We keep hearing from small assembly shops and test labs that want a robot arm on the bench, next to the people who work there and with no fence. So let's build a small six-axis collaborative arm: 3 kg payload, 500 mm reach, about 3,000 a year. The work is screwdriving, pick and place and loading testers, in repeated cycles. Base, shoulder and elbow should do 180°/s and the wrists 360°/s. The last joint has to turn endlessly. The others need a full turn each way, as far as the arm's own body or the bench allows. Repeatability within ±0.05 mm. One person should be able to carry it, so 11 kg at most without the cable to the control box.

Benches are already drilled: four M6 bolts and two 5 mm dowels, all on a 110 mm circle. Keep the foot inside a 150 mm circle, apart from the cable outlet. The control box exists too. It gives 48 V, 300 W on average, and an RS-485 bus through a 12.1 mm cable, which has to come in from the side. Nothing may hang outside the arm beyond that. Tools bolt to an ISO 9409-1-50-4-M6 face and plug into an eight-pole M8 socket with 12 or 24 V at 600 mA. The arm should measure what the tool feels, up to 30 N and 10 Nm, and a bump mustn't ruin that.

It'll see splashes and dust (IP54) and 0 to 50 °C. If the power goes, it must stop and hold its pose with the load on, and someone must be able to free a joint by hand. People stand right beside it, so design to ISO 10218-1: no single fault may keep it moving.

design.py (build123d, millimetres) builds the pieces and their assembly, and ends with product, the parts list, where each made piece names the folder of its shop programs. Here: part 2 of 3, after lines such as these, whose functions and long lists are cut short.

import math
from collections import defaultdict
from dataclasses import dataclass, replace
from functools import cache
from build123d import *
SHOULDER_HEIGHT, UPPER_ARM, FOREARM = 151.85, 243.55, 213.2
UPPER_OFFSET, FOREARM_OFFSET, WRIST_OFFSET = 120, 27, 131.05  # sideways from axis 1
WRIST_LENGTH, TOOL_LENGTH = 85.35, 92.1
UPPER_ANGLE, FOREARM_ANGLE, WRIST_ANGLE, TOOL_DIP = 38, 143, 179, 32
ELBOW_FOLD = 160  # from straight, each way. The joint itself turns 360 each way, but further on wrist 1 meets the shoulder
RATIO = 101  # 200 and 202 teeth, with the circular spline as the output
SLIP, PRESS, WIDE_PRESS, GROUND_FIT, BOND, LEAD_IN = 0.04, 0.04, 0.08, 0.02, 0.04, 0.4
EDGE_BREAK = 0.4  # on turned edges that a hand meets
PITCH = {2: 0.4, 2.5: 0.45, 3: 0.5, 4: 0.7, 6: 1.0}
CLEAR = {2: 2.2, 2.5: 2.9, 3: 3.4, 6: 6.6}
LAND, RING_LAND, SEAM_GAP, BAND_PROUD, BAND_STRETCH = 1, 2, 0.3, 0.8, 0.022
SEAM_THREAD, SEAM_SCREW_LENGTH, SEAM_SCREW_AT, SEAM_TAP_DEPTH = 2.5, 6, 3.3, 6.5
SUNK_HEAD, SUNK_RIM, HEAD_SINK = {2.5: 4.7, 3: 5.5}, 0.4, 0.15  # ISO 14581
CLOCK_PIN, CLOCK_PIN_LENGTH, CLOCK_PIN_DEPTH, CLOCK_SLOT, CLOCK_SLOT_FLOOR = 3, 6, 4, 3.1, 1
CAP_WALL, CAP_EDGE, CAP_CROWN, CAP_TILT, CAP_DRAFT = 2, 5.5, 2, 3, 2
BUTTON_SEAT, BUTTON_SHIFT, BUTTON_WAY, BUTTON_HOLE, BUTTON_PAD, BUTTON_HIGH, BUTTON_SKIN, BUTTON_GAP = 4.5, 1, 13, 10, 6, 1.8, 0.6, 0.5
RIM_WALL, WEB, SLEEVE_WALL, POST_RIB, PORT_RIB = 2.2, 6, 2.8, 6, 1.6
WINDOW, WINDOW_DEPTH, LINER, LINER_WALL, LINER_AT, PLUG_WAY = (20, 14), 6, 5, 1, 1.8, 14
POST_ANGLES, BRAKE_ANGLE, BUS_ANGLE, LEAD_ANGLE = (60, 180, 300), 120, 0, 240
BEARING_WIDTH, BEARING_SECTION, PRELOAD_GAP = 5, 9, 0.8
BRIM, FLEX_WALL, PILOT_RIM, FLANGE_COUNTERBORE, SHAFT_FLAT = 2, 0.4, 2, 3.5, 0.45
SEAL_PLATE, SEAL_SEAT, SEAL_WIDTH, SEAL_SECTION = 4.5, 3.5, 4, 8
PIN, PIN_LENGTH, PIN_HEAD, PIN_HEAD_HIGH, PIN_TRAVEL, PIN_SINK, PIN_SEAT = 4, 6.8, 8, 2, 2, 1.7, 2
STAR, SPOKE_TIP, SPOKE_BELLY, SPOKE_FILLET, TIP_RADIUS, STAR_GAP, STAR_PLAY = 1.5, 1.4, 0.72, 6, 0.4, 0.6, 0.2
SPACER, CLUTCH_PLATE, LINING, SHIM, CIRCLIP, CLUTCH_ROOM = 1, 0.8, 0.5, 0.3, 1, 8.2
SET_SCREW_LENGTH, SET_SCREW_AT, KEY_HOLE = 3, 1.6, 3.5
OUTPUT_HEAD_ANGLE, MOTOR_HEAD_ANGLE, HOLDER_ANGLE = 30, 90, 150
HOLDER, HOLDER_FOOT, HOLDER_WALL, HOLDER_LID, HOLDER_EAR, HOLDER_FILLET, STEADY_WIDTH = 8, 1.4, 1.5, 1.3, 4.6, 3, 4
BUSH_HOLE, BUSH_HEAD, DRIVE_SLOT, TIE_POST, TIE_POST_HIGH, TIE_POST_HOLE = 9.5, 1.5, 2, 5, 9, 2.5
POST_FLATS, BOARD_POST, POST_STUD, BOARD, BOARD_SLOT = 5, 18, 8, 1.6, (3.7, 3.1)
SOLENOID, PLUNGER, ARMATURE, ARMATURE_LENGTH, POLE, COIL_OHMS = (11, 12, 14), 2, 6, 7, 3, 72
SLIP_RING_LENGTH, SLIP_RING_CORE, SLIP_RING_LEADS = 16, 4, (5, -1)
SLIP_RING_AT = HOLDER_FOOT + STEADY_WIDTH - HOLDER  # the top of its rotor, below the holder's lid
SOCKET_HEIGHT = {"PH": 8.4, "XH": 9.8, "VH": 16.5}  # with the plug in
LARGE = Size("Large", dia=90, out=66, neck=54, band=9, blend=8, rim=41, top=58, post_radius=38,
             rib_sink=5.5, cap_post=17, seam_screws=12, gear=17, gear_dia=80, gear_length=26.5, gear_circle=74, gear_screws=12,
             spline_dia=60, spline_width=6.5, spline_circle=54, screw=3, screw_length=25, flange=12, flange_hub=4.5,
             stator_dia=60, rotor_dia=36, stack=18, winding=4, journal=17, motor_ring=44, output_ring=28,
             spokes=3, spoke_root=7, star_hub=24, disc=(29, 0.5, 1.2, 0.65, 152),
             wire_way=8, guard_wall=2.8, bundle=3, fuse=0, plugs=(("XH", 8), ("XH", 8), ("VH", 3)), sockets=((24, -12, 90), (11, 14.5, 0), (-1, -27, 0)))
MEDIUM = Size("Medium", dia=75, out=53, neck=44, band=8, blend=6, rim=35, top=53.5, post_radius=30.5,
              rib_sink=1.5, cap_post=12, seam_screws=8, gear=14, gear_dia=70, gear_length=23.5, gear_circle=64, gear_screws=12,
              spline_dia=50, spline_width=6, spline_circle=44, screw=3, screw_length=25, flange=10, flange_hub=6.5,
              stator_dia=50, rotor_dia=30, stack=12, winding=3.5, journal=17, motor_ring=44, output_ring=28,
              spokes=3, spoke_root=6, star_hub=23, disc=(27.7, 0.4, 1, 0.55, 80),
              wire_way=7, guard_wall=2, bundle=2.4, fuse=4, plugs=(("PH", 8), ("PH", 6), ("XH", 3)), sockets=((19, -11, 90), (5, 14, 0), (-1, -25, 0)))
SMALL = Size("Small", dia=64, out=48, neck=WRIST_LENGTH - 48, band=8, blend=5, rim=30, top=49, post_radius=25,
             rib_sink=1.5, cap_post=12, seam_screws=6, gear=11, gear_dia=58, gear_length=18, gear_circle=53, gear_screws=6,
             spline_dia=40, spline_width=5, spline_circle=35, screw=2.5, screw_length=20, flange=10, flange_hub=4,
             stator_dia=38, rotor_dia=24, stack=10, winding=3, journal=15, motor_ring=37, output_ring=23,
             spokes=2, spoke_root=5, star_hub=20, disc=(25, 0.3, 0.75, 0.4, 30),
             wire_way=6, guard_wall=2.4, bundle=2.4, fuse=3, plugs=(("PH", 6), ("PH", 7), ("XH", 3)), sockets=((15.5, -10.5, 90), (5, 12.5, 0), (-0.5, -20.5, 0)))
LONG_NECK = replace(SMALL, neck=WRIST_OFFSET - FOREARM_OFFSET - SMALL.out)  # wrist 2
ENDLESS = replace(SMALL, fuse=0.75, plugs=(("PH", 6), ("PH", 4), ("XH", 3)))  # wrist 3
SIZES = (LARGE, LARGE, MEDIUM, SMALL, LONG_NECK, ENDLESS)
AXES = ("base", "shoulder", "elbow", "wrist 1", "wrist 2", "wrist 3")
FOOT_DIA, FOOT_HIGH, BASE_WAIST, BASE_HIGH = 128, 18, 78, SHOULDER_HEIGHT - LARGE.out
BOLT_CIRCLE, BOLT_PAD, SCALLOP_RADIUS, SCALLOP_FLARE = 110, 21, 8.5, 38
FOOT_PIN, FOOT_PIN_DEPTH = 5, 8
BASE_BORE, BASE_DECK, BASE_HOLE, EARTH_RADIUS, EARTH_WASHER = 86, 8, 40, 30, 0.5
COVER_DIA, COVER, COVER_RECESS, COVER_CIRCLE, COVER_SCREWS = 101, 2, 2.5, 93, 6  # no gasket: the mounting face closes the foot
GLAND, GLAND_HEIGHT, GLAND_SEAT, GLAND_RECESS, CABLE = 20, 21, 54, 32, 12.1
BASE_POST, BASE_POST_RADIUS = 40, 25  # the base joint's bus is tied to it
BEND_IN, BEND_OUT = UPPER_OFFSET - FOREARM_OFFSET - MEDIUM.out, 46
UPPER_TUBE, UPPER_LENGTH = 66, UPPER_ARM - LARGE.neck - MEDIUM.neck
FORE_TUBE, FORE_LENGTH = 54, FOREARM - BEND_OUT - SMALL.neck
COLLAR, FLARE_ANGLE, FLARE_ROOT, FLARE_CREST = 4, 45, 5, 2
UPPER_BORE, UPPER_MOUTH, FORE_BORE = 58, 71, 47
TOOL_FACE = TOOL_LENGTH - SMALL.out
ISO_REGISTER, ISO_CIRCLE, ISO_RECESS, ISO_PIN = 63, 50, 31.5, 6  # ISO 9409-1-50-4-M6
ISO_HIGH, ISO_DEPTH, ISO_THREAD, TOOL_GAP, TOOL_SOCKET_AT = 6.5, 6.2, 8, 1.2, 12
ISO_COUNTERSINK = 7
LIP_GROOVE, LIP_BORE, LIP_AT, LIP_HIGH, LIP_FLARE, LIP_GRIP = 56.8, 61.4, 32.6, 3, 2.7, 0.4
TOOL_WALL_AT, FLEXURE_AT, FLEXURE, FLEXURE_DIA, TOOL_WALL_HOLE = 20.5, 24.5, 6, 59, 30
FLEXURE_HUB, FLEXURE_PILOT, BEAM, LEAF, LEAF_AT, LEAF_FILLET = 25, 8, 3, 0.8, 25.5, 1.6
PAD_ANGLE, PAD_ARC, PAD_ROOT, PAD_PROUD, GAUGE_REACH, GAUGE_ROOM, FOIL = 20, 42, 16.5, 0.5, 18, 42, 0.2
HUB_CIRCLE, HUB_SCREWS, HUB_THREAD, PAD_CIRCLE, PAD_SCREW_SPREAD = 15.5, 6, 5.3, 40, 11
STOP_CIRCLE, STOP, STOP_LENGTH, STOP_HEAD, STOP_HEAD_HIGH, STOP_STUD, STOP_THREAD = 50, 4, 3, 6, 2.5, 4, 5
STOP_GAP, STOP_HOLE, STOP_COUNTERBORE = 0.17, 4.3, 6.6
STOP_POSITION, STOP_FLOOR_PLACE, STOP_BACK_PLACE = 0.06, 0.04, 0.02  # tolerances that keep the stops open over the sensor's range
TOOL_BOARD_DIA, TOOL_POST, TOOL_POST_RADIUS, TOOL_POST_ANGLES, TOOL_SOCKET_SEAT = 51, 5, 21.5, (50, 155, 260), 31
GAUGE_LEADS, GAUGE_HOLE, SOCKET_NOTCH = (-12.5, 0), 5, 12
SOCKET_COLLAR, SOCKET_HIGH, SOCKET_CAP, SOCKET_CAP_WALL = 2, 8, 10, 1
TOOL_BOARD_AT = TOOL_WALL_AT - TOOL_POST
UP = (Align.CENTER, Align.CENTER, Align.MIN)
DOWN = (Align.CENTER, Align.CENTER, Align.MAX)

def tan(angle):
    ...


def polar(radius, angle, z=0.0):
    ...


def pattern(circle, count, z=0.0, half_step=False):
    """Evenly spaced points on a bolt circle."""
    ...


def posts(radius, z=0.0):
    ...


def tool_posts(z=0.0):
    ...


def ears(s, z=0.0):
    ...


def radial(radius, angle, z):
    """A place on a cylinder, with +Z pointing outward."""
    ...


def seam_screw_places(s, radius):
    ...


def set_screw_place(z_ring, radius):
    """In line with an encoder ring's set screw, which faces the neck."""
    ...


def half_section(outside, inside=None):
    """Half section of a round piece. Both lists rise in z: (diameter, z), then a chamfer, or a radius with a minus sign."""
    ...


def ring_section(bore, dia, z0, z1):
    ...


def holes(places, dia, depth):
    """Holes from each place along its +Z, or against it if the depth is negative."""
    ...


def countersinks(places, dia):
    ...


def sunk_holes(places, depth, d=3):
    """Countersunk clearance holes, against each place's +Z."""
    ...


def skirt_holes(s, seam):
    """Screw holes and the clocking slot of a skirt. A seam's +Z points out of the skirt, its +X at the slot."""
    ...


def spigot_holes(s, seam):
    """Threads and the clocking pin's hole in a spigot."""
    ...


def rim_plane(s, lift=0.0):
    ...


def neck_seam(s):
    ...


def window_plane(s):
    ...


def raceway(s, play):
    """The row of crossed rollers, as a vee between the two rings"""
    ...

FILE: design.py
def make_slip_ring_rotor():
    """It floats in the wire tube, whose slot turns it by two lugs."""
    with BuildPart() as rotor:
        with Locations((0, 0, SLIP_RING_AT)):
            Cylinder(SMALL.tube_bore / 2 - 0.2, SLIP_RING_LENGTH, align=DOWN)
            Box(SMALL.tube_dia - 0.8, DRIVE_SLOT - 0.1, DRIVE_SLOT - 0.5, align=DOWN)
        holes([(0, 0, 0)], SLIP_RING_CORE + SLIP, 1.9 - SLIP_RING_LENGTH)
    return rotor.part


# ================================================================ screws and pins
def key_socket(z, flats, depth):
    with BuildSketch(Plane.XY.offset(z)) as socket:
        RegularPolygon(flats / 2, 6, major_radius=False)
    extrude(socket.sketch, -depth, mode=Mode.SUBTRACT)


def make_cap_screw(d, length):
    head, flats = {2.5: (4.5, 2), 3: (5.5, 2.5), 4: (7, 3)}[d]
    with BuildPart() as screw:
        revolve(half_section([(d, -length, 0.12 * d), (d, 0), (head, 0), (head, d, 0.1 * d)]))
        key_socket(d, flats, 0.55 * d)
    return screw.part


def make_button_screw(length):
    with BuildPart() as screw:
        revolve(half_section([(3, -length, 0.36), (3, 0), (5.7, 0), (5.7, 0.25), (5.2, 0.66), (2.4, 1.65)]))
        key_socket(1.65, 2, 1)
    return screw.part


def make_pan_screw(length):
    with BuildPart() as screw:
        revolve(half_section([(2, -length, 0.24), (2, 0), (4, 0), (4, 0.72), (2.4, 1.6)]))
        key_socket(1.6, 1.5, 0.95)
    return screw.part


def make_set_screw():
    with BuildPart() as screw:
        revolve(half_section([(2, -SET_SCREW_LENGTH, 0.24), (2, 0)]))
        key_socket(0, 0.9, 1.2)
    return screw.part


def make_sunk_screw(d, length):
    with BuildPart() as screw:
        revolve(half_section([(d, -length, 0.3), (d, (d - SUNK_HEAD[d]) / 2 - SUNK_RIM), (SUNK_HEAD[d], -SUNK_RIM), (SUNK_HEAD[d], 0)]))
        key_socket(0, 0.8 * d, 0.8)
    return screw.part


def make_clock_pin():
    with BuildPart() as pin:
        revolve(half_section([(CLOCK_PIN, 0, 0.3), (CLOCK_PIN, CLOCK_PIN_LENGTH, 0.3)]))
    return pin.part


# ================================================================ base
BASE_SEAM = Plane((0, 0, BASE_HIGH), x_dir=(0, 1, 0), z_dir=(0, 0, 1))
GLAND_PLACE = radial(GLAND_SEAT, 90, GLAND_HEIGHT)
EARTH_AT = polar(EARTH_RADIUS, 200, BASE_HIGH - BASE_DECK)
EARTH_RING = (*EARTH_AT[:2], EARTH_AT[2] - EARTH_WASHER)
BASE_POST_AT = (0, -BASE_POST_RADIUS, BASE_HIGH - BASE_DECK)
BOLT_ANGLES = (45, 135, 225, 315)


def base_profile():
    s, deck = LARGE, BASE_HIGH - BASE_DECK
    return ([(FOOT_DIA, 0, 0.8), (FOOT_DIA, FOOT_HIGH, -8), (s.dia, BASE_WAIST, -20), (s.dia, BASE_HIGH, EDGE_BREAK), (s.skirt_dia, BASE_HIGH), (s.skirt_dia, BASE_HIGH + s.skirt)],
            [(COVER_DIA + 1, 0, EDGE_BREAK), (COVER_DIA + 1, COVER_RECESS), (BASE_BORE, COVER_RECESS), (BASE_BORE, deck, -3), (BASE_HOLE, deck, 1), (BASE_HOLE, BASE_HIGH),
             (s.socket_dia, BASE_HIGH), (s.socket_dia, BASE_HIGH + s.skirt, LEAD_IN)])


def scallop_outline(angle):
    """The flared pocket over a bolt: mouth, round end about the bolt, mouth."""
    bolt = Vector(polar(BOLT_CIRCLE / 2, angle))
    left, right = (bolt + Vector(polar(SCALLOP_RADIUS, angle + side * (90 + SCALLOP_FLARE))) for side in (1, -1))
    return [left + Vector(polar(32, angle + SCALLOP_FLARE)), left, bolt - Vector(polar(SCALLOP_RADIUS, angle)), right, right + Vector(polar(32, angle - SCALLOP_FLARE))]


def make_base():
    with BuildPart() as base:
        revolve(half_section(*base_profile()))
        for angle in BOLT_ANGLES:
            a, b, c, d, e = scallop_outline(angle)
            with BuildSketch(Plane.XY.offset(BOLT_PAD)):
                with BuildLine():
                    ThreePointArc(b, c, d)
                    Polyline(d, e, a, b)
                make_face()
            extrude(amount=BASE_HIGH, dir=(0, 0, 1), mode=Mode.SUBTRACT)
        holes([polar(BOLT_CIRCLE / 2, angle) for angle in BOLT_ANGLES], CLEAR[6], BOLT_PAD)
        holes(pattern(BOLT_CIRCLE, 2), FOOT_PIN, FOOT_PIN_DEPTH)
        holes(pattern(COVER_CIRCLE, COVER_SCREWS, COVER_RECESS), 3, 7.5)
        holes(pattern(COVER_CIRCLE, COVER_SCREWS, COVER_RECESS), 2.5, 9)
        holes([EARTH_AT], 4, BASE_DECK)
        holes([BASE_POST_AT], 3, BASE_DECK)
        holes([GLAND_PLACE], GLAND_RECESS, 12)
        holes([GLAND_PLACE], GLAND, -14)
        skirt_holes(LARGE, BASE_SEAM)
    return base.part


def make_base_cover():
    with BuildPart() as cover:
        Cylinder(COVER_DIA / 2, COVER, align=UP)
        sunk_holes(pattern(COVER_CIRCLE, COVER_SCREWS, COVER), COVER)
    return cover.part


def make_cable_gland():
    with BuildPart() as gland:
        revolve(half_section([(GLAND, -9), (GLAND, 6), (23, 6), (23, 25, -5)]))
        for z, high in ((0, 4), (8, 9)):
            with BuildSketch(Plane.XY.offset(z)):
                RegularPolygon(12, 6, major_radius=False)
            extrude(amount=high)
        holes([(0, 0, -9)], CABLE, 34)
    return gland.part


# ================================================================ tubes and elbow bend
def tube_end(s, tube):
    """Spigot, land for the band, collar and flare."""
    crest = s.band + COLLAR
    return [(s.socket_dia - SLIP, 0, LEAD_IN), (s.socket_dia - SLIP, s.band - LAND), (s.skirt_dia, s.band - LAND), (s.skirt_dia, s.band),
            (s.dia, s.band), (s.dia, crest, -FLARE_CREST), (tube, crest + (s.dia - tube) / 2 / tan(FLARE_ANGLE), -FLARE_ROOT)]


def far_end(points, length):
    return [(d, length - z, *corner) for d, z, *corner in points[::-1]]


def upper_tube_profile():
    return ([*tube_end(LARGE, UPPER_TUBE), *far_end(tube_end(MEDIUM, UPPER_TUBE), UPPER_LENGTH)],
            [(UPPER_MOUTH, 0, 0.5), (UPPER_MOUTH, 14), (UPPER_BORE, 22), (UPPER_BORE, UPPER_LENGTH, 0.5)])


def forearm_tube_profile():
    return ([*tube_end(SMALL, FORE_TUBE), *far_end(tube_end(SMALL, FORE_TUBE), FORE_LENGTH)], [(FORE_BORE, 0, 0.5), (FORE_BORE, FORE_LENGTH, 0.5)])


def far_seam(length):
    return Plane((0, 0, length), x_dir=(1, 0, 0), z_dir=(0, 0, -1))


def make_upper_tube():
    with BuildPart() as tube:
        revolve(half_section(*upper_tube_profile()))
        spigot_holes(LARGE, Plane.XY)
        spigot_holes(MEDIUM, far_seam(UPPER_LENGTH))
    return tube.part


def make_forearm_tube():
    with BuildPart() as tube:
        revolve(half_section(*forearm_tube_profile()))
        spigot_holes(SMALL, Plane.XY)
        spigot_holes(SMALL, far_seam(FORE_LENGTH))
    return tube.part


BEND_SEAMS = ((MEDIUM, Plane((0, 0, BEND_IN), x_dir=(-1, 0, 0), z_dir=(0, 0, 1))), (SMALL, Plane((BEND_OUT, 0, 0), x_dir=(0, 0, 1), z_dir=(1, 0, 0))))


@cache
def bend_body(first, last):
    """A quarter turn that narrows from the elbow's diameter to the forearm's."""
    with BuildPart() as body:
        for k in range(9):
            t = k / 8
            ease, (c, s, _) = t * t * (3 - 2 * t), polar(1, 90 * t)
            reach = BEND_OUT + (BEND_IN - BEND_OUT) * ease
            with BuildSketch(Plane((BEND_OUT - reach * c, 0, BEND_IN - reach * s), x_dir=(c, 0.3, s), z_dir=(s, 0, -c))):
                Circle((first + (last - first) * ease) / 2)
        loft()
    return body.part


def make_elbow_bend():
    with BuildPart() as bend:
        add(bend_body(MEDIUM.dia, SMALL.dia))
        add(bend_body(MEDIUM.throat_dia, SMALL.throat_dia), mode=Mode.SUBTRACT)
        for s, seam in BEND_SEAMS:
            skirt = half_section([(s.skirt_dia, 0), (s.skirt_dia, s.skirt)], [(s.socket_dia, 0), (s.socket_dia, s.skirt, LEAD_IN)])
            revolve(seam.location * skirt, Axis(seam.origin, seam.z_dir))
            skirt_holes(s, seam)
    return bend.part


# ================================================================ tool end: sensor housing, flexure and flange
TOOL_SEAM = Plane((0, 0, 0), x_dir=(1, 0, 0), z_dir=(0, 0, -1))
TOOL_SOCKET_PLACE = radial(TOOL_SOCKET_SEAT, 0, TOOL_SOCKET_AT)
SENSOR_END = TOOL_FACE - ISO_HIGH - TOOL_GAP
FLEXURE_SEAT, STOP_FLOOR = FLEXURE_AT + FLEXURE, FLEXURE - STOP_LENGTH + 2 * STOP_GAP
PAD_ANGLES, BEAM_ANGLE = [PAD_ANGLE + 90 * k for k in range(4)], PAD_ANGLE + 45


def pad_screws(z=0.0):
    return [polar(PAD_CIRCLE / 2, angle + side * PAD_SCREW_SPREAD, z) for angle in PAD_ANGLES for side in (-1, 1)]


def stops(z=0.0):
    return [polar(STOP_CIRCLE / 2, angle, z) for angle in PAD_ANGLES]


def sensor_housing_profile():
    s = SMALL
    return ([(s.skirt_dia, -s.skirt), (s.skirt_dia, 0), (s.dia, 0, EDGE_BREAK), (s.dia, SENSOR_END, LEAD_IN)],
            [(s.socket_dia, -s.skirt, LEAD_IN), (s.socket_dia, 0), (s.throat_dia, 0), (s.throat_dia, TOOL_WALL_AT), (TOOL_WALL_HOLE, TOOL_WALL_AT),
             (TOOL_WALL_HOLE, FLEXURE_AT, 0.5), (FLEXURE_DIA, FLEXURE_AT),
             (FLEXURE_DIA, LIP_AT - 0.3), (LIP_BORE, LIP_AT - 0.3), (LIP_BORE, SENSOR_END, 0.3)])


def make_sensor_housing():
    with BuildPart() as housing:
        revolve(half_section(*sensor_housing_profile()))
        skirt_holes(SMALL, TOOL_SEAM)
        sunk_holes([Pos(p) * Rot(X=180) for p in pad_screws(TOOL_WALL_AT)], FLEXURE_AT - TOOL_WALL_AT)
        holes(tool_posts(TOOL_WALL_AT), 3, FLEXURE_AT - TOOL_WALL_AT)
        holes([TOOL_SOCKET_PLACE], 11, 2)
        holes([TOOL_SOCKET_PLACE], 8, -6)
    return housing.part


def flexure_profile():
    return [(FLEXURE_DIA - 2 * SLIP, 0, LEAD_IN), (FLEXURE_DIA - 2 * SLIP, FLEXURE)], [(FLEXURE_PILOT, 0), (FLEXURE_PILOT, FLEXURE)]


def flexure_window():
    """The window on one side of a beam that lies along +X: between beam, leaf, pad and hub, as far as the next beam."""
    corner, root = 45 - PAD_ARC / 2, math.degrees(math.asin(BEAM / FLEXURE_HUB))
    side = [polar(FLEXURE_HUB / 2, root)[:2], (LEAF_AT, BEAM / 2), (LEAF_AT, LEAF_AT * tan(corner)), polar(PAD_ROOT, corner)[:2]]
    other = [(y, x) for x, y in side]
    with BuildSketch() as window:
        with BuildLine():
            Polyline(side)
            RadiusArc(side[-1], other[-1], -PAD_ROOT)
            Polyline(other[::-1])
            RadiusArc(other[0], side[0], FLEXURE_HUB / 2)
        make_face()
        fillet(window.vertices(), LEAF_FILLET)
    return window.sketch


def make_flexure():
    """Four beams carry the strain gauges. Each ends in a thin leaf between two pads, so that it bends as a cantilever either way."""
    with BuildPart() as flexure:
        revolve(half_section(*flexure_profile()))
        with BuildSketch():  # only the pads touch the housing
            Circle(PAD_ROOT - 1)
            with PolarLocations(0, 4, BEAM_ANGLE):
                Polygon((0, 0), *(polar(FLEXURE_DIA, side * (45 - PAD_ARC / 2))[:2] for side in (-1, 1)), align=None)
        extrude(amount=PAD_PROUD, mode=Mode.SUBTRACT)
        window = flexure_window()
        with BuildSketch():
            with PolarLocations(0, 4, BEAM_ANGLE):
                add(window)
            with PolarLocations(LEAF_AT + LEAF, 4, BEAM_ANGLE):
                Rectangle(5, FLEXURE_DIA / 2, align=(Align.MIN, Align.CENTER))
        extrude(amount=FLEXURE, dir=(0, 0, 1), mode=Mode.SUBTRACT)
        holes(pad_screws(), 3, FLEXURE)
        holes(stops(), STOP_HOLE, FLEXURE)
        holes(stops(), STOP_COUNTERBORE, STOP_FLOOR)
        holes(pattern(HUB_CIRCLE, HUB_SCREWS, 0, True), CLEAR[3], FLEXURE)
    return flexure.part


def make_gauge_foil():
    with BuildPart() as foil:
        with BuildSketch():
            Circle(FLEXURE_HUB / 2 - 0.1)
            for turn in (0, 90):
                Rectangle(2 * GAUGE_REACH, BEAM - 0.4, rotation=BEAM_ANGLE + turn)
            with Locations(GAUGE_LEADS):
                Rectangle(2.4, 10)
            Circle(FLEXURE_HUB / 2 - 1.7, mode=Mode.SUBTRACT)
        extrude(amount=-FOIL)
    return foil.part


def make_stop_screw():
    """Stands in the tool flange and passes a pad with play: its shoulder stops side load and twist, its head pull and tilt."""
    top = STOP_LENGTH + STOP_HEAD_HIGH
    with BuildPart() as screw:
        revolve(half_section([(3, -STOP_STUD, 0.3), (3, 0), (STOP, 0), (STOP, STOP_LENGTH), (STOP_HEAD, STOP_LENGTH), (STOP_HEAD, top, 0.3)]))
        key_socket(top, 2, 1.8)
    return screw.part


def tool_flange_profile():
    """The hub's seat stands proud of the back by the stop gap; under an overload the back lands on the flexure's pads."""
    seat, shoulder, neck = FLEXURE_SEAT, TOOL_FACE - ISO_HIGH, FLEXURE_DIA - 0.6
    return ([(FLEXURE_PILOT - SLIP / 2, seat - 3, LEAD_IN), (FLEXURE_PILOT - SLIP / 2, seat), (FLEXURE_HUB, seat), (GAUGE_ROOM - 1, seat + STOP_GAP),
             (neck, seat + STOP_GAP, 0.3), (neck, shoulder), (ISO_REGISTER, shoulder, EDGE_BREAK), (ISO_REGISTER, TOOL_FACE, 0.8)],
            [(0, seat - 3), (0, TOOL_FACE - ISO_DEPTH), (ISO_RECESS, TOOL_FACE - ISO_DEPTH), (ISO_RECESS, TOOL_FACE, 1)])


def make_tool_flange():
    with BuildPart() as flange:
        revolve(half_section(*tool_flange_profile()))
        revolve(ring_section(LIP_GROOVE, FLEXURE_DIA, LIP_AT, LIP_AT + LIP_HIGH), mode=Mode.SUBTRACT)
        revolve(ring_section(FLEXURE_HUB - 1, GAUGE_ROOM, FLEXURE_SEAT, FLEXURE_SEAT + PAD_PROUD), mode=Mode.SUBTRACT)  # room for the gauges
        holes(pattern(ISO_CIRCLE, 4, TOOL_FACE, True), 6, -ISO_THREAD)
        holes(pattern(ISO_CIRCLE, 4, TOOL_FACE, True), 5, -ISO_THREAD - 2)
        holes([(ISO_CIRCLE / 2, 0, TOOL_FACE)], ISO_PIN, -ISO_DEPTH)
        countersinks([*pattern(ISO_CIRCLE, 4, TOOL_FACE, True), (ISO_CIRCLE / 2, 0, TOOL_FACE)], ISO_COUNTERSINK)
        for places, depth in ((pattern(HUB_CIRCLE, HUB_SCREWS, FLEXURE_SEAT, True), HUB_THREAD), (stops(FLEXURE_SEAT + STOP_GAP), STOP_THREAD)):
            holes(places, 3, depth)
            holes(places, 3 - PITCH[3], depth + 0.8)
    return flange.part


def tool_board_holes():
    """The board lies face down."""
    return [(x, -y) for x, y, _ in tool_posts()]


def make_tool_board():
    with BuildPart() as board:
        with BuildSketch():
            Circle(TOOL_BOARD_DIA / 2)
            with Locations((TOOL_BOARD_DIA / 2, 0)):  # room for the tool socket
                Circle(SOCKET_NOTCH / 2, mode=Mode.SUBTRACT)
        extrude(amount=BOARD)
        holes(tool_board_holes(), 3.2, BOARD)
        holes([GAUGE_LEADS], GAUGE_HOLE, BOARD)
    return board.part


def make_tool_seal():
    """Stretched into the flange's groove. Its soft lip leans outward on the housing's bore, and puts under 1 N on the force sensor"""
    bore, back, tip = LIP_GROOVE - 2 * LIP_GRIP, LIP_GROOVE + 1.2, LIP_BORE + LIP_GRIP
    with BuildPart() as seal:
        revolve(half_section([(back, 0), (tip, LIP_FLARE), (tip - 0.9, LIP_HIGH), (back, 0.9, -0.2), (back, LIP_HIGH)], [(bore, 0), (bore, LIP_HIGH)]))
    return seal.part


def make_tool_socket():
    """M8, eight poles (IEC 61076-2-104)."""
    with BuildPart() as socket:
        revolve(half_section([(8, -6), (8, 0), (10, 0), (10, SOCKET_COLLAR, 0.3), (8, SOCKET_COLLAR), (8, SOCKET_HIGH, 0.5)]))
        holes([(0, 0, SOCKET_HIGH)], 5.8, -5)
        with Locations((0, 0, SOCKET_HIGH - 5), *pattern(3.6, 7, SOCKET_HIGH - 5)):
            Cylinder(0.3, 4, align=UP)
    return socket.part


def make_socket_cap():
    """Seals the socket while no tool is plugged in."""
    top = SOCKET_HIGH + SOCKET_CAP_WALL
    with BuildPart() as cap:
        revolve(half_section([(SOCKET_CAP, SOCKET_COLLAR), (SOCKET_CAP, top, -1.5)]))
        holes([(0, 0, SOCKET_COLLAR)], 8, SOCKET_HIGH - SOCKET_COLLAR)
    return cap.part


# ================================================================ where the modules stand
def in_arm_plane(angle):
    x, z, _ = polar(1, angle)
    return Vector(x, 0, z)


BACK, ZENITH = Vector(0, 1, 0), Vector(0, 0, 1)
UPPER_WAY, FORE_WAY, WRIST_WAY = (in_arm_plane(a) for a in (UPPER_ANGLE, FOREARM_ANGLE, WRIST_ANGLE))
TOOL_WAY = (in_arm_plane(WRIST_ANGLE + 90) * tan(TOOL_DIP) - BACK).normalized()
SHOULDER = Vector(0, -UPPER_OFFSET, SHOULDER_HEIGHT)
ELBOW = SHOULDER + UPPER_WAY * UPPER_ARM
BEND = Plane(ELBOW + BACK * (UPPER_OFFSET - FOREARM_OFFSET), FORE_WAY, -BACK).location
WRIST_1 = BEND.position + FORE_WAY * FOREARM
WRIST_2 = WRIST_1 - BACK * (WRIST_OFFSET - FOREARM_OFFSET)
WRIST_3 = WRIST_2 + WRIST_WAY * WRIST_LENGTH
CASES = [Plane(*frame).location for frame in (
    (ZENITH * SHOULDER_HEIGHT, -BACK, ZENITH), (SHOULDER, UPPER_WAY, -BACK), (ELBOW, -UPPER_WAY, -BACK),
    (WRIST_1, -FORE_WAY, BACK), (WRIST_2, BACK, -WRIST_WAY), (WRIST_3, -WRIST_WAY, -TOOL_WAY))]
TOOL = Plane(WRIST_3 + TOOL_WAY * SMALL.out, WRIST_WAY, TOOL_WAY).location
NECKS = [case * neck_seam(s).location for case, s in zip(CASES, SIZES)]
FORE = BEND * BEND_SEAMS[1][1].location
TURNING_SEAMS = [BASE_SEAM.location, NECKS[0], BEND * BEND_SEAMS[0][1].location, NECKS[4], NECKS[5], TOOL * TOOL_SEAM.location]
SEAMS = [*zip(SIZES, TURNING_SEAMS), (LARGE, NECKS[1]), (MEDIUM, NECKS[2]), (SMALL, FORE), (SMALL, NECKS[3])]
OUTPUTS = [seam * Pos(0, 0, s.out) for s, seam in SEAMS[:6]]
LINKS = ("foot", "turret", "upper arm", "forearm", "wrist 1 link", "wrist 2 link", "tool")
CASE_LINKS, OUTPUT_LINKS = [LINKS[k] for k in (1, 2, 2, 3, 4, 5)], [LINKS[k] for k in (0, 1, 3, 4, 5, 6)]
SEAM_LINKS = [*OUTPUT_LINKS, *(LINKS[k] for k in (2, 2, 3, 3))]

# ================================================================ bill of materials: every copy with its place and body
PIECES, PLACES, BODIES, COPIES = {}, defaultdict(list), {link: [] for link in LINKS}, defaultdict(dict)
ALUMINIUM, GREY, BLUE, BRIGHT, RUBBER = "aluminium 6061-T6", "#85878a paint", "#8db8e0 plastic", "aluminium", "black rubber"


def made(material, finish, **more):
    return {"material": material, "finish": finish, **more}


def bought(what, grams, finish="steel", material="steel", **more):
    return {"bought": what, "grams": grams, "finish": finish, "material": material, **more}


def thread(male, d, start, end, pitch=None):
    return {"male": male, "d": d, "pitch": pitch or PITCH[d], "from": list(start), "to": list(end)}


def tapped(places, d, depth, pitch=None):
    places = [p if isinstance(p, Location) else Pos(p) for p in places]
    return [thread(False, d, p.position, (p * Pos(0, 0, depth)).position, pitch) for p in places]


def spigot_threads(s, seam, depth=SEAM_TAP_DEPTH):
    return tapped([seam.location * p for p in seam_screw_places(s, s.socket_dia / 2)], SEAM_THREAD, -depth)


def sunk_screw(d, length):
    return bought(f"ISO 14581 M{d}x{length} countersunk screw, 10.9, thread lock", round(0.007 * d * d * length, 1), threads=[thread(True, d, (0, 0, -1.65), (0, 0, -length))])


def hex_post(length, stud, depth):
    return bought(f"hexagon standoff M3x{length}, male-female, steel", round(0.15 * length + 0.05 * stud, 1),
                  threads=[thread(True, 3, (0, 0, 0), (0, 0, -stud)), thread(False, 3, (0, 0, length), (0, 0, length - depth))])


def put(module, role, piece, body, places, entry):
    """Enters the copies of a piece; COPIES[module][role] is then the copy's name, or a list of names."""
    PIECES[piece] = entry if "bought" in entry else {"folder": piece.lower().replace(" ", "_"), **entry}
    names = []
    for place in places if isinstance(places, list) else [places]:
        PLACES[piece].append(place)
        names.append(f"{piece}-{len(PLACES[piece])}")
    BODIES.setdefault(body, []).extend(names)
    COPIES[module][role] = names if isinstance(places, list) else names[0]


# Lasting and peak N m, degrees a second, the motor's lasting and peak N m and lasting amps
# The lasting torque is what a joint holds; while it runs, the medium reducer's mean stays under 14 N m
RATINGS = {"Large": (39, 56, 180, 0.55, 0.85, 4.6), "Medium": (18, 28, 180, 0.26, 0.41, 1.9), "Small": (8, 11, 360, 0.12, 0.2, 1.9)}
# The brake star slips between two dry linings. At a friction of 0.3 to 0.4 the joints slip at 91 to 122, 48 to 64 and 16 to 22 N m, the limits of the slip test:
# above their peak torques, and below the 143, 70 and 25 N m that the reducers bear for a moment. With oil on the linings (0.12) they still hold
# 37, 19 and 6.5 N m, against 35, 17 and 4.6 N m of arm and payload. The disc springs work on the flat of their curve: 0.2 of wear costs 4%
# Grams of wave generator, flexspline, circular spline, inner and outer roller ring, stator and rotor
GRAMS = {"Large": (55, 36, 60, 205, 225, 260, 105), "Medium": (34, 28, 41, 125, 190, 125, 38), "Small": (16, 20, 23, 62, 98, 58, 17)}
SEAM_SCREW, BUTTON_SCREW = f"Countersunk screw M{SEAM_THREAD}x{SEAM_SCREW_LENGTH}", "Button screw M3x6"

def put_joint(k):
    s, axis, case, link, driven, output = SIZES[k], AXES[k], CASES[k], CASE_LINKS[k], OUTPUT_LINKS[k], OUTPUTS[k]
    size, rotor, pin = s.name, f"{axis} rotor", f"{axis} brake pin"
    at = lambda z, radius=0, angle=0: case * Rot(Z=angle) * Pos(radius, 0, z)
    brake = lambda z: at(z, s.pin_radius, BRAKE_ANGLE)
    cam, hat, spline, inner, outer, stator, magnets = GRAMS[size]
    gear = f"strain wave reducer, hollow hat type, high torque, size {s.gear}, 100:1, with crossed roller bearing"
    motor = f"frameless servo motor {s.stator_dia} x {s.stack}, 48 V, {RATINGS[size][3]} N m, {RATINGS[size][4]} N m peak"
    solenoid, ball = f"brake solenoid 12 V 2 W, {COIL_OHMS} ohm, cone pole, push type, with solder pins and release button", {"bought": f"BEARING {s.bearing}"}
    steady, pan_screw = f"ball bearing {s.steady} ZZ, {s.tube_dia}x{s.steady_dia}x{STEADY_WIDTH}", {"bought": "ISO7045 M2x5"}
    disc, strip, free, fitted, force = s.disc
    clutch_side = lambda z: [at(s.z_star + STAR + z), at(s.z_star - z) * Rot(X=180)]
    lip_seal = lambda d, bore, grams: bought(f"radial shaft seal {d}x{bore}x{SEAL_WIDTH} NBR", grams, RUBBER, "rubber NBR")
    motor_seat, set_screw = (s.journal - GROUND_FIT) / 2, {"bought": f"ISO4026 M2x{SET_SCREW_LENGTH}"}
    hub_thread = lambda seat: tapped([set_screw_place(0, seat)], 2, SET_SCREW_LENGTH)
    front = s.z_spline - BEARING_WIDTH
    housing_threads = tapped(pattern(s.gear_circle, s.gear_screws, s.z_web, True), s.screw, WEB) + tapped(posts(s.post_radius, s.z_sleeve), 3, -7)
    ring_threads = tapped(pattern(s.spline_circle, s.seam_screws, s.z_spline + s.spline_width), s.screw, s.gear_length - s.spline_width - BRIM - 1)
    screw_name, screw = f"Cap screw M{s.screw}x{s.screw_length}", {"bought": f"ISO4762 M{s.screw}x{s.screw_length}"}
    for row in (
        ("housing", "Long neck housing" if s is LONG_NECK else f"{size} housing", link, case, made("aluminium A380", GREY, threads=housing_threads)),
        ("cap", f"{size} cap", link, case, made("PC-ABS", BLUE)),
        ("button", f"{size} cap button", link, at(s.z_button, s.pin_radius - BUTTON_SHIFT, BRAKE_ANGLE), made("rubber NBR", RUBBER)),
        ("gasket", f"{size} cap gasket", link, case * rim_plane(s).location, made("foam", "grey rubber")),
        ("cap screws", BUTTON_SCREW, link, [at(s.z_cap_seat + CAP_WALL, s.post_radius, a) for a in POST_ANGLES], {"bought": "ISO7380 M3x6"}),
        ("stator", f"{size} motor stator", link, case, bought(motor, stator, "copper")),
        ("magnets", f"{size} motor rotor", rotor, case, bought(motor, magnets, "blackened steel")),
        ("shaft", f"{size} rotor shaft", rotor, case, made("alloy steel 42CrMo4", "steel")),
        ("cam", f"{size} wave generator", rotor, case, bought(gear, cam)),
        ("hat", f"{size} flexspline", link, case, bought(gear, hat)),
        ("spline", f"{size} circular spline", driven, output, bought(gear, spline, "blackened steel")),
        ("inner", f"{size} roller bearing inner ring", driven, output, bought(gear, inner, threads=ring_threads)),
        ("outer", f"{size} roller bearing outer ring", link, case, bought(gear, outer)),
        ("gear screws", screw_name, link, [case * Pos(p) * Rot(X=180) for p in pattern(s.gear_circle, s.gear_screws, s.z_gear_screw, True)], screw),
        ("flange", f"{size} output flange", driven, output, made("aluminium 7075-T6", BRIGHT, threads=spigot_threads(s, Plane.XY.offset(-s.out)))),
        ("flange screws", screw_name, driven, [output * Pos(p) * Rot(X=180) for p in pattern(s.spline_circle, s.seam_screws, FLANGE_COUNTERBORE - s.out)], screw),
        ("tube", f"{size} wire tube", driven, output, made("stainless steel 304", "stainless steel")),
        ("edge bush", f"Edge bush {s.tube_bore}", driven, at(s.z_hub), bought(f"flanged nylon bush for a {s.tube_bore} bore", 0.1, "black plastic", "PA6")),
        ("seal plate", f"{size} seal plate", link, case, made(ALUMINIUM, BRIGHT)),
        ("seal", f"Shaft seal {s.seal_land}", link, at(s.z_web + SEAL_SEAT - SEAL_WIDTH), lip_seal(s.seal_land, s.seal_land + SEAL_SECTION, 2)),
        ("output seal", f"Output seal {s.output_land}", link, at(s.z_end), lip_seal(s.output_land, s.gear_dia, s.output_land // 8)),
        ("front inner", f"Bearing {s.bearing} inner ring", rotor, at(front), ball),
        ("front outer", f"Bearing {s.bearing} outer ring", driven, at(front), ball),
        ("rear inner", f"Bearing {s.bearing} inner ring", rotor, at(s.z_bearing), ball),
        ("rear outer", f"Bearing {s.bearing} outer ring", link, at(s.z_bearing), ball),
        ("preload", f"Preload wave washer {s.bearing_dia}", driven, at(front - PRELOAD_GAP), bought(f"wave spring washer for a {s.bearing_dia} bore, 1.6 free, 30 N", 0.4, material="spring steel")),
        ("plate", f"{size} mounting plate", link, case, made(ALUMINIUM, BRIGHT)),
        ("board posts", "Board post", link, [at(s.z_plate, s.post_radius, a) for a in POST_ANGLES], hex_post(BOARD_POST, POST_STUD, 7)),
        ("cap posts", f"Cap post {s.cap_post}", link, [at(s.z_board + BOARD, s.post_radius, a) for a in POST_ANGLES], hex_post(s.cap_post, 6, 7)),
        ("spring", "Brake spring", link, brake(s.z_spring), made("spring steel", "steel")),
        ("pin", "Brake pin", pin, brake(s.z_pin), made("steel C45", "blackened steel")),
        ("spacer", f"Clutch spacer {s.journal}", rotor, at(s.z_spacer), bought(f"inner ring spacer for a {s.journal} bearing, {SPACER} thick", 0.5)),
        ("plates", f"Clutch plate {s.journal}", rotor, clutch_side(LINING), made("stainless spring steel 301", "stainless steel")),
        ("linings", f"Friction lining {s.journal}", rotor, clutch_side(0),
         bought(f"friction washer {s.journal + 0.5} x {s.clutch_dia} x {LINING}, organic lining, dry friction 0.3 to 0.4", 0.1, "#4a3b2e plastic", "phenolic laminate")),
        ("star", f"{size} brake star", f"{axis} brake star", at(s.z_star), made("alloy steel 42CrMo4", "steel")),
        ("discs", f"{size} brake disc spring", rotor, [at(s.z_discs), at(s.z_discs + 2 * fitted) * Rot(X=180)],
         bought(f"disc spring {disc} x {s.journal + 0.3} x {strip}, {free} free, {force} N at {fitted}", round(3 * strip, 1), material="spring steel", flexible=True)),
        ("shim", f"Brake shim {s.journal}", rotor, at(s.z_circlip - SHIM), bought(f"shim washer DIN 988 {s.journal}x{s.shim_dia}x{SHIM}", 0.5)),
        ("circlip", f"Circlip {s.journal}", rotor, at(s.z_circlip), bought(f"circlip DIN 471 {s.journal}x1", 0.7, "blackened steel", "spring steel", flexible=True)),
        ("solenoid", "Brake solenoid", link, brake(s.z_board + BOARD), bought(solenoid, 10)),
        ("plunger", "Solenoid plunger", pin, brake(s.z_board + BOARD), bought(solenoid, 2.2)),
        ("motor ring", f"Motor encoder ring {s.motor_ring}", rotor, at(s.z_motor_ring),
         bought(f"magnetic encoder ring {s.motor_ring} on a steel hub", s.motor_ring // 3, "blackened steel", threads=hub_thread(motor_seat))),
        ("motor ring screw", "Set screw M2x3", rotor, case * set_screw_place(s.z_motor_ring, motor_seat + SET_SCREW_LENGTH), set_screw),
        ("output ring", f"Output encoder ring {s.output_ring}", driven, at(s.z_output_ring),
         bought(f"absolute magnetic encoder ring {s.output_ring} on a steel hub", s.output_ring // 4, "blackened steel", threads=hub_thread(s.tube_dia / 2))),
        ("output ring screw", "Set screw M2x3", driven, case * set_screw_place(s.z_output_ring, s.tube_dia / 2 + SET_SCREW_LENGTH), set_screw),
        ("motor head", "Motor encoder head", link, at(s.z_board, s.motor_ring / 2 - 2, MOTOR_HEAD_ANGLE), bought("magnetic encoder read head, 17 bit, SPI, 3.3 V", 0.6, "black plastic", "PBT-GF30")),
        ("output head", "Output encoder head", link, at(s.z_board, s.output_ring / 2 - 2, OUTPUT_HEAD_ANGLE), bought("absolute encoder read head, 19 bit, SPI, 3.3 V", 0.3, "black plastic", "PBT-GF30")),
        ("board", "Wrist 3 drive board" if s is ENDLESS else f"{size} drive board", link, at(s.z_board), made("FR4", "green")),
        ("holder", f"Bearing holder {s.steady_dia}", link, at(s.z_board + BOARD, 0, HOLDER_ANGLE), made(ALUMINIUM, BRIGHT, threads=tapped(pattern(s.ear_span, 2), 2, HOLDER))),
        ("holder screws", "Pan screw M2x5", link, [case * Pos(p) * Rot(X=180) for p in ears(s, s.z_board)], pan_screw),
        ("steady inner", f"Bearing {s.steady} inner ring", driven, at(s.z_steady), bought(steady, 1)),
        ("steady outer", f"Bearing {s.steady} outer ring", link, at(s.z_steady), bought(steady, 1.5)),
        ("tie post", "Tie post", link, at(s.z_board + BOARD, s.tie_radius, BUS_ANGLE), bought(f"snap-in nylon board post {TIE_POST} x {TIE_POST_HIGH}", 0.2, "white plastic", "PA6")),
        ("liner", "Window bush", link, case * window_plane(s).offset(LINER_AT).location, bought(f"silicone sleeve 16 x 18, {LINER} long", 0.3, RUBBER, "silicone")),
    ):
        put(axis, *row)
    if s is ENDLESS:
        ring = "flanged capsule slip ring with driving lugs, 4 ways, 1 A, 48 V"
        put(axis, "slip stator", "Slip ring stator", link, at(s.z_lid, 0, HOLDER_ANGLE), bought(ring, 1.5, "black plastic", "PC"))
        put(axis, "slip rotor", "Slip ring rotor", driven, output * Pos(0, 0, s.z_lid), bought(ring, 1, "brass", "PC"))
        put(axis, "slip screws", "Pan screw M2x5", link, [case * Pos(p) for p in ears(s, s.z_lid + BUSH_HEAD)], pan_screw)
    else:
        put(axis, "bush", f"Strain relief bush {s.bundle}", link, at(s.z_lid),
            bought(f"split strain relief bush for a {BUSH_HOLE} hole, closes to {s.bundle}", 0.3, "black plastic", "PA6"))


def put_seam(k):
    (s, seam), link, module = SEAMS[k], SEAM_LINKS[k], f"seam {k}"
    head = s.skirt_dia / 2 - HEAD_SINK
    put(module, "screws", SEAM_SCREW, link, [seam * p for p in seam_screw_places(s, head)], sunk_screw(SEAM_THREAD, SEAM_SCREW_LENGTH))
    put(module, "pin", "Clocking pin", link, seam * radial(s.socket_dia / 2 - CLOCK_PIN_DEPTH, 0, SEAM_SCREW_AT), {"bought": f"ISO2338 {CLOCK_PIN}x{CLOCK_PIN_LENGTH}"})
    if k < 6:
        put(module, "ring", f"{s.name} slide ring", link, seam, made("PTFE", "white plastic", flexible=True))
        put(module, "band", f"{s.name} seam band", link, seam * Pos(0, 0, RING_LAND - LAND), made("rubber NBR", RUBBER))
    else:
        put(module, "band", f"{s.name} tube band", link, seam, made("rubber NBR", RUBBER))


def put_ends():
    """Base, tubes, bend and the tool end."""
    flipped, under = Rot(X=180), COVER_RECESS - COVER
    base_threads = (tapped(pattern(COVER_CIRCLE, COVER_SCREWS, COVER_RECESS), 3, 7.5) + tapped([EARTH_AT], 4, BASE_DECK)
                    + tapped([BASE_POST_AT], 3, BASE_DECK) + tapped([GLAND_PLACE], GLAND, -11, 1.5))
    put("foot", "base", "Base", "foot", Pos(0, 0, 0), made(ALUMINIUM, BRIGHT, threads=base_threads))
    put("foot", "cover", "Base cover", "foot", Pos(0, 0, COVER_RECESS) * flipped, made("aluminium 5052-H32", BRIGHT))
    put("foot", "cover screws", "Countersunk screw M3x8", "foot", [Pos(p) * flipped for p in pattern(COVER_CIRCLE, COVER_SCREWS, under + HEAD_SINK)], sunk_screw(3, 8))
    put("foot", "gland", "Cable gland", "foot", GLAND_PLACE, bought("cable gland M20x1.5, IP68, 10 to 14 mm", 12, "black plastic", "PA6", threads=[thread(True, GLAND, (0, 0, 0), (0, 0, -9), 1.5)]))
    put("foot", "washer", "Earth washer", "foot", Pos(EARTH_AT) * flipped, bought("serrated lock washer DIN 6798 A4.3", 0.1, material="spring steel"))  # bites through the anodising
    put("foot", "earth", "Earth screw", "foot", Pos(EARTH_RING) * flipped, {"bought": "ISO4762 M4x6"})
    put("foot", "post", "Base tie post", "foot", Pos(BASE_POST_AT) * flipped, hex_post(BASE_POST, 6, 7))
    put("arm", "upper", "Upper arm tube", "upper arm", NECKS[1], made(ALUMINIUM, BRIGHT, threads=spigot_threads(LARGE, Plane.XY, 5.5) + spigot_threads(MEDIUM, far_seam(UPPER_LENGTH), 4.5)))
    put("arm", "bend", "Elbow bend", "forearm", BEND, made("aluminium A356", GREY))
    put("arm", "fore", "Forearm tube", "forearm", FORE, made(ALUMINIUM, BRIGHT, threads=spigot_threads(SMALL, Plane.XY, 4.5) + spigot_threads(SMALL, far_seam(FORE_LENGTH), 4.5)))
    at = lambda z: TOOL * Pos(0, 0, z)
    flange_threads = (tapped(pattern(ISO_CIRCLE, 4, TOOL_FACE, True), 6, -ISO_THREAD) + tapped(pattern(HUB_CIRCLE, HUB_SCREWS, FLEXURE_SEAT, True), 3, HUB_THREAD)
                      + tapped(stops(FLEXURE_SEAT + STOP_GAP), 3, STOP_THREAD))
    stop_screw = bought(f"low-head precision shoulder screw {STOP} x {STOP_LENGTH} +0.03, M3, thread lock", 1, threads=[thread(True, 3, (0, 0, 0), (0, 0, -STOP_STUD))])
    cap_thread = (0, 0, SOCKET_COLLAR), (0, 0, SOCKET_HIGH)
    for role, piece, places, entry in (
        ("housing", "Sensor housing", TOOL, made(ALUMINIUM, BRIGHT, threads=tapped(tool_posts(TOOL_WALL_AT), 3, 4) + tapped([TOOL_SOCKET_PLACE], 8, -4.5, 1))),
        ("flexure", "Sensor flexure", at(FLEXURE_AT), made("aluminium 7075-T6", BRIGHT, threads=tapped(pad_screws(), 3, FLEXURE))),
        ("foil", "Strain gauge foil", at(FLEXURE_AT + PAD_PROUD), bought("strain gauge foil, six full bridges of 1000 ohm, matched to aluminium, with leads", 0.3, "#c8862a plastic", "PET")),
        ("flange", "Tool flange", TOOL, made(ALUMINIUM, BRIGHT, threads=flange_threads)),
        ("seal", "Tool seal", at(LIP_AT), made("silicone", RUBBER)),
        ("hub screws", "Cap screw M3x10", [TOOL * Pos(p) * flipped for p in pattern(HUB_CIRCLE, HUB_SCREWS, FLEXURE_AT + PAD_PROUD, True)], {"bought": "ISO4762 M3x10"}),
        ("stop screws", "Overload stop screw", [TOOL * Pos(p) * flipped for p in stops(FLEXURE_SEAT + STOP_GAP)], stop_screw),
        ("rim screws", "Countersunk screw M3x8", [TOOL * Pos(p) * flipped for p in pad_screws(TOOL_WALL_AT + HEAD_SINK)], sunk_screw(3, 8)),
        ("posts", "Tool board post", [TOOL * Pos(p) * flipped for p in tool_posts(TOOL_WALL_AT)], bought(f"spacer sleeve 3.2 x 6 x {TOOL_POST}", 0.8, "brass", "brass")),
        ("board", "Tool board", at(TOOL_BOARD_AT) * flipped, made("FR4", "green")),
        ("board screws", "Button screw M3x10", [TOOL * Pos(p) * flipped for p in tool_posts(TOOL_BOARD_AT - BOARD)], {"bought": "ISO7380 M3x10"}),
        ("socket", "Tool socket", TOOL * TOOL_SOCKET_PLACE, bought("M8 panel connector, 8 poles, with leads", 4, "stainless steel", "brass", threads=[thread(True, 8, (0, 0, 0), (0, 0, -6), 1), thread(True, 8, *cap_thread, 1)])),
        ("cap", "Tool socket cap", TOOL * TOOL_SOCKET_PLACE, bought("M8 sealing cap for a panel connector", 0.3, "dark grey plastic", "PA6", threads=[thread(False, 8, *cap_thread, 1)])),
    ):
        put("tool", role, piece, "tool", places, entry)


put_ends()
for number in range(len(SIZES)):
    put_joint(number)
for number in range(len(SEAMS)):
    put_seam(number)


def copies(piece, shape):
    return [place * shape for place in PLACES[piece]]


def point(frame, p):
    return [round(v, 4) for v in (frame * Pos(p)).position]


def way(frame, d):
    return [round(v, 7) for v in (frame * Pos(d)).position - frame.position]


# ================================================================ mechanism
def mechanism():
    m = defaultdict(list)
    bent = FOREARM_ANGLE - UPPER_ANGLE
    for k, (s, axis, case) in enumerate(zip(SIZES, AXES, CASES)):
        c, z, on_output = COPIES[axis], way(case, (0, 0, 1)), k < 2  # base and shoulder stand on their outputs
        brake = lambda height: point(case, polar(s.pin_radius, BRAKE_ANGLE, height))
        travel = {} if k == 5 else {"range": [-ELBOW_FOLD - bent, ELBOW_FOLD - bent] if axis == "elbow" else [-360, 360]}
        m["joints"].insert(k, {"name": axis, "type": "hinge", "on": LINKS[k], "moves": LINKS[k + 1], "at": point(case, (0, 0, raceway(s, 0)[1][1])), "axis": z, **travel})
        m["joints"] += [
            {"name": f"{axis} rotor", "type": "hinge", "on": CASE_LINKS[k], "moves": f"{axis} rotor", "at": point(case, (0, 0, s.z_bearing + BEARING_WIDTH / 2)), "axis": z},
            # A friction clutch: when the pin catches the star, the rotor slips to rest under the disc springs
            {"name": f"{axis} clutch", "type": "hinge", "on": f"{axis} rotor", "moves": f"{axis} brake star", "at": point(case, (0, 0, s.z_star + STAR / 2)), "axis": z,
             "holds_by": [c["linings"][0], c["star"]]},
            {"name": f"{axis} brake", "type": "slide", "on": CASE_LINKS[k], "moves": f"{axis} brake pin", "at": brake(s.z_sleeve + 1.5), "axis": z, "range": [0, PIN_TRAVEL]}]
        m["stops"] += [{"joint": f"{axis} brake", "at": end, "between": [c["plunger"], c["solenoid"]]} for end in (0, PIN_TRAVEL)]
        m["springs"].append({"copy": c["spring"], "from": [CASE_LINKS[k], brake(s.z_spring)], "to": [f"{axis} brake pin", brake(s.z_pin - PIN_LENGTH)]})
        m["couples"].append({"follows": f"{axis} rotor", "drive": axis, "ratio": -RATIO if on_output else RATIO, "between": [c["cam"], c["hat" if on_output else "spline"]], "unit": True})
        m["drives"].append({"joint": axis, "by": [c["stator"], c["magnets"]], **dict(zip(("rated", "peak", "speed"), RATINGS[s.name])), "brake": True})
        # "glue" is retaining compound on metal seats, cured resin under the linings, the gasket's own adhesive, cyanoacrylate under the cap's button, and peelable silicone on the liner
        m["joins"] += [[c[a], c[b], how] for a, b, how in (
            ("stator", "housing", "glue"), ("magnets", "shaft", "glue"), ("cam", "shaft", "glue"), ("seal plate", "housing", "press"),
            ("seal", "seal plate", "press"), ("tube", "flange", "glue"), ("front inner", "shaft", "press"), ("rear inner", "shaft", "press"),
            ("rear outer", "plate", "glue"), ("gasket", "housing", "glue"), ("output seal", "housing", "press"), ("circlip", "shaft", "snap"), ("liner", "housing", "glue"),
            ("solenoid", "board", "solder"), ("motor head", "board", "solder"), ("output head", "board", "solder"), ("tie post", "board", "snap"),
            ("steady outer", "holder", "glue"), ("edge bush", "tube", "press"), ("bush", "holder", "snap"), ("button", "cap", "glue")) if a in c]
        m["joins"] += [[lining, plate, "glue"] for lining, plate in zip(c["linings"], c["plates"])]
    spigots = [COPIES[axis]["flange"] for axis in AXES] + 2 * ["Upper arm tube-1"] + 2 * ["Forearm tube-1"]
    m["joins"] += [[COPIES[f"seam {k}"]["pin"], spigot, "press"] for k, spigot in enumerate(spigots)]
    m["joins"].append(["Strain gauge foil-1", "Sensor flexure-1", "glue"])
    return m


def tolerances():
    """The force sensor's stops, measured from the hub's seat and its pilot."""
    datums = lambda z, pilot: [polar(HUB_CIRCLE / 2, 0, z), polar(pilot / 2, 0, z - 1)]
    placed = lambda z: [{"at": p, "position": STOP_POSITION} for p in stops(z)]
    floors = [{"at": polar((STOP_CIRCLE + STOP_HEAD) / 2, angle, STOP_FLOOR), "place": STOP_FLOOR_PLACE} for angle in PAD_ANGLES]
    back = {"at": polar(STOP_CIRCLE / 2, BEAM_ANGLE, FLEXURE_SEAT + STOP_GAP), "place": STOP_BACK_PLACE}
    return {"Sensor flexure": {"datums": datums(FLEXURE, FLEXURE_PILOT), "features": [*placed(FLEXURE - 1), *floors]},
            "Tool flange": {"datums": datums(FLEXURE_SEAT, FLEXURE_PILOT - SLIP / 2), "features": [*placed(FLEXURE_SEAT + 1), back]}}


# ================================================================ order of assembly
def step(what, direction=None, travel=110):
    return {"put": what if isinstance(what, list) else [what], **({"from": direction, "travel": travel} if direction else {})}


def clocking_step(k):
    return step(COPIES[f"seam {k}"]["pin"], way(SEAMS[k][1], (1, 0, 0)), 20)


def seam_steps(k):
    """The band waits on the link beside the seam. After the screws the split ring is laid round, and the band slides over it."""
    (s, seam), c = SEAMS[k], COPIES[f"seam {k}"]
    return [*(step(screw, way(seam * place, (0, 0, 1)), 12) for screw, place in zip(c["screws"], seam_screw_places(s, 0))),
            *({"put": [c[role]], "in_place": "opened"} for role in ("ring", "band") if role in c)]


def joint_steps(k):
    """One joint module, built and tested on the bench. Screws and posts go in with thread lock; shaft end, star and plates are degreased.
    Each encoder ring is slid up against a gauge that lies on the board posts, and its set screw is tightened from the neck."""
    axis, c, up, down, neck = AXES[k], COPIES[AXES[k]], *(way(CASES[k], d) for d in ((0, 0, 1), (0, 0, -1), (1, 0, 0)))
    names = lambda *roles: [c[role] for role in roles]
    return [
        {"group": f"{axis} seal", "steps": [step(c["seal plate"]), step(c["seal"], down)]},
        {"group": f"{axis} shaft", "steps": [step(c["shaft"]), step(c["magnets"], up), step(names("rear inner", "rear outer"), up)]},
        {"group": f"{axis} output", "steps": [step(c["flange"]), clocking_step(k), step(c["tube"], down), step(c["edge bush"], down), step(c["preload"], up)]},
        *({"group": f"{axis} {side} clutch plate", "steps": [step(plate), step(lining, direction)]}
          for side, plate, lining, direction in zip(("upper", "lower"), c["plates"], c["linings"], (down, up))),
        {"group": f"{axis} holder", "steps": [step(c["holder"]), step(names("steady inner", "steady outer"), down)]},
        {"group": f"{axis} electronics", "steps": [step(c["board"]), step(names("motor head", "output head"), down), step(names("solenoid", "plunger"), up),
                                                   step(f"@{axis} holder", up), step(c["holder screws"], down), step(c["tie post"], up)]},
        {"group": f"{axis} joint", "steps": [
            step(c["housing"]), step(c["liner"], neck, 50),
            step(c["stator"], down), step(f"@{axis} seal", down), step(f"@{axis} shaft", up), step(c["plate"], up), step(c["board posts"], up),
            step(names("cam", "hat", "spline", "inner", "outer"), down), step(c["gear screws"], down), step(names("front inner", "front outer"), down),
            step(c["output seal"], down), step(f"@{axis} output", down), step(c["flange screws"], down),
            *(step(copy, up) for copy in (*names("spring", "pin", "spacer"), f"@{axis} lower clutch plate", c["star"], f"@{axis} upper clutch plate",
                                          *c["discs"], *names("shim", "circlip"))),
            step(c["motor ring"], up), step(c["motor ring screw"], neck), step(c["output ring"], up), step(c["output ring screw"], neck),
            step(f"@{axis} electronics", up), step(c["cap posts"], up),
            *([step(names("slip stator", "slip rotor"), up), step(c["slip screws"], up)] if SIZES[k] is ENDLESS else [step(c["bush"], up)])]}]


def order():
    t, front, rear = COPIES["tool"], way(TOOL, (0, 0, 1)), way(TOOL, (0, 0, -1))
    steps = [step("Base-1"), step("Cable gland-1", [0, 1, 0], 30), *(step(COPIES["foot"][role], [0, 0, -1]) for role in ("washer", "earth", "post"))]
    steps += [s for k in range(len(SIZES)) for s in joint_steps(k)]
    steps += [{"group": "upper tube", "steps": [step("Upper arm tube-1"), clocking_step(6), clocking_step(7)]},
              {"group": "forearm tube", "steps": [step("Forearm tube-1"), clocking_step(8), clocking_step(9)]},
              # Two gauge pins centre the pads' holes on the stop screws' threads while the hub screws are tightened
              {"group": "force sensor", "steps": [step(t["flange"]), *(step(t[role], rear) for role in ("seal", "flexure", "hub screws", "stop screws", "foil"))]},
              {"group": "tool end", "steps": [step(t["housing"]), step("@force sensor", front), *(step(t[role], rear) for role in ("rim screws", "posts", "board", "board screws")),
                                              *(step(t[role], way(TOOL, (1, 0, 0)), 20) for role in ("socket", "cap"))]}]
    for module, k, side in (("@base joint", 0, 1), ("@shoulder joint", 1, 1), ("@upper tube", 6, 1), ("@elbow joint", 7, -1), ("Elbow bend-1", 2, -1),
                            ("@forearm tube", 8, 1), ("@wrist 1 joint", 9, -1), ("@wrist 2 joint", 3, -1), ("@wrist 3 joint", 4, -1), ("@tool end", 5, -1)):
        steps += [step(module, way(SEAMS[k][1], (0, 0, side)), 40), *seam_steps(k)]
    for axis, case in zip(AXES, CASES):
        c, up = COPIES[axis], way(case, (0, 0, 1))
        steps += [{"group": f"{axis} cap", "steps": [step(c["cap"]), step(c["button"], up, 20)]},
                  *(step(what, up, 40) for what in (c["gasket"], f"@{axis} cap", c["cap screws"]))]
    return steps + [step("Base cover-1", [0, 0, -1], 20), step(COPIES["foot"]["cover screws"], [0, 0, -1], 20)]


# ================================================================ wiring
# Supply: 48 V, 6 A (300 W) lasting, and one RS-485 pair come from the control box, whose stop circuit lets the motors slow the arm, then cuts the 48 V.
# Both run from drive board to drive board (J1 by the neck, J2 by the hollow shaft), and over the slip ring to the tool board.
# Each drive board makes its own 3.3 V (0.2 A). Its bridge feeds the motor by J3, and the two encoder heads under it are read by SPI.
# The tool board makes 3.3 V for the gauges (J2) and 12 or 24 V, 0.6 A for the tool socket (J3), which stays off until its controller turns it on.
# Two channels: U1 reads the motor's encoder, runs the bridge and pulses the brake by Q7. U5 reads the output's encoder and the currents,
# hears the bus itself, and alone enables the gate driver and Q8, in series with Q7. Either one stops the motor and drops the brake.
# Under 38.5 V the 3.3 V supply shuts off and the brake drops without them; a coasting motor feeds the bus with 31 V at most.
# The control box's 6 A breaker guards the bus as far as the elbow, a 4 A fuse there the forearm, 3 A fuses the wrists, and a 0.75 A fuse the slip ring.
# Behind a fuse, J2 has another pin count than J1, so that their leads can't be swapped; on the large boards both have the same pin-out.
# A bus crosses its joint as fine-stranded PTFE wires and one twisted pair, between a bush on one board and a tie on the next.
# A full turn twists the stretch on the axis by 3150, 3320 and 4020 degrees a metre at shoulder, wrist 1 and wrist 2; their wires bear 3440, 3950 and 4410.
BUS_AMPS = (6, 5.4, 4.4, 3.2, 2.6, 2, 0.5)  # into each joint, and into the tool board
BUS_WIRE = ("AWG24", "AWG24", "AWG24", "AWG26", "AWG26", "AWG28", "AWG28")
DATA_PAIR = "twisted pair"  # bought as a pair with a lay of 15, and opened for no more than 13 behind a plug
BUS_LENGTHS = (160, 158, 95, 330, 148, 127, 24)  # from hold to hold
NECK_ARCH, SHAFT_ARCH = {"Large": 32, "Medium": 30, "Small": 24}, {"Large": 30, "Medium": 24, "Small": 21}
TAPES_AT, TAPE_TO_ELBOW, TIE_AT, PLUG_TAIL, CABLE_TAIL = (40, 90), 108, 5, 50, 45
LEAD_WIRE, LEAD_LENGTHS = {"Large": "AWG20", "Medium": "AWG22", "Small": "AWG24"}, {"Large": 81, "Medium": 72, "Small": 66}
CABLE_STUB, CABLE_INSIDE, EARTH_LENGTH, TOOL_BUS_LENGTH, GAUGE_LENGTH, TOOL_LEAD_LENGTH = 67, 30, 95, 117, 37, 29
GAUGE_NETS = "+3V3 G1P G1N G2N G2P G3P G3N G4N G4P G5P G5N G6N G6P GND"
BASE_PLUG = {"by": "Micro-Fit 2x4", "at": [22, 0, 16], "row": [1, 0, 0]}


def on_board(k, ref, **more):
    return {"board": COPIES[AXES[k]]["board"], "ref": ref, **({} if ref == "J3" else {"keyed": "held short, each bus reaches only its own socket"}), **more}


def arch(k, socket, to):
    """From a plug on the drive board, over and down toward a point."""
    s, (x, y, _) = SIZES[k], SIZES[k].sockets[socket]
    top, half = s.z_board + BOARD + SOCKET_HEIGHT[s.plugs[socket][0]], math.dist((x, y), to[:2]) / 2
    return [point(CASES[k], ((x + to[0] + c * (x - to[0])) / 2, (y + to[1] + c * (y - to[1])) / 2, top + min(half, 6) * rise))
            for c, rise, _ in (polar(1, a) for a in (45, 90, 135))]


def by_shaft(k):
    """From J2 to the bush, and on down the wire tube: the way, and its hold."""
    s, case, hold = SIZES[k], CASES[k], f"{AXES[k]} bush"
    return ([SHAFT_ARCH[s.name], *arch(k, 1, (0, 0)), hold, *(point(case, (0, 0, z)) for z in (-15, 2 - s.out))],
            {hold: {"by": COPIES[AXES[k]]["bush"], "at": point(case, (0, 0, s.z_lid)), "along": way(case, (0, 0, -1))}})


def by_neck(k, after):
    """From J1 to the tie post, down the notches and out of the window: the way, and its hold."""
    s, case, hold = SIZES[k], CASES[k], f"{AXES[k]} tie"
    beside = s.tie_radius + (TIE_POST + s.bundle) / 2 + 0.7
    return ([NECK_ARCH[s.name], *arch(k, 0, (beside, 0)), hold, *(point(case, p) for p in ((s.way_radius, 0, s.z_plate), (s.way_radius + 3.5, 0, 2.5), (s.neck - 2, 0, 0)))],
            {hold: {"tie": COPIES[AXES[k]]["tie post"], "at": point(case, (beside, 0, s.z_board + BOARD + TIE_AT)), "along": way(case, (0, 0, -1)), "after": after}})
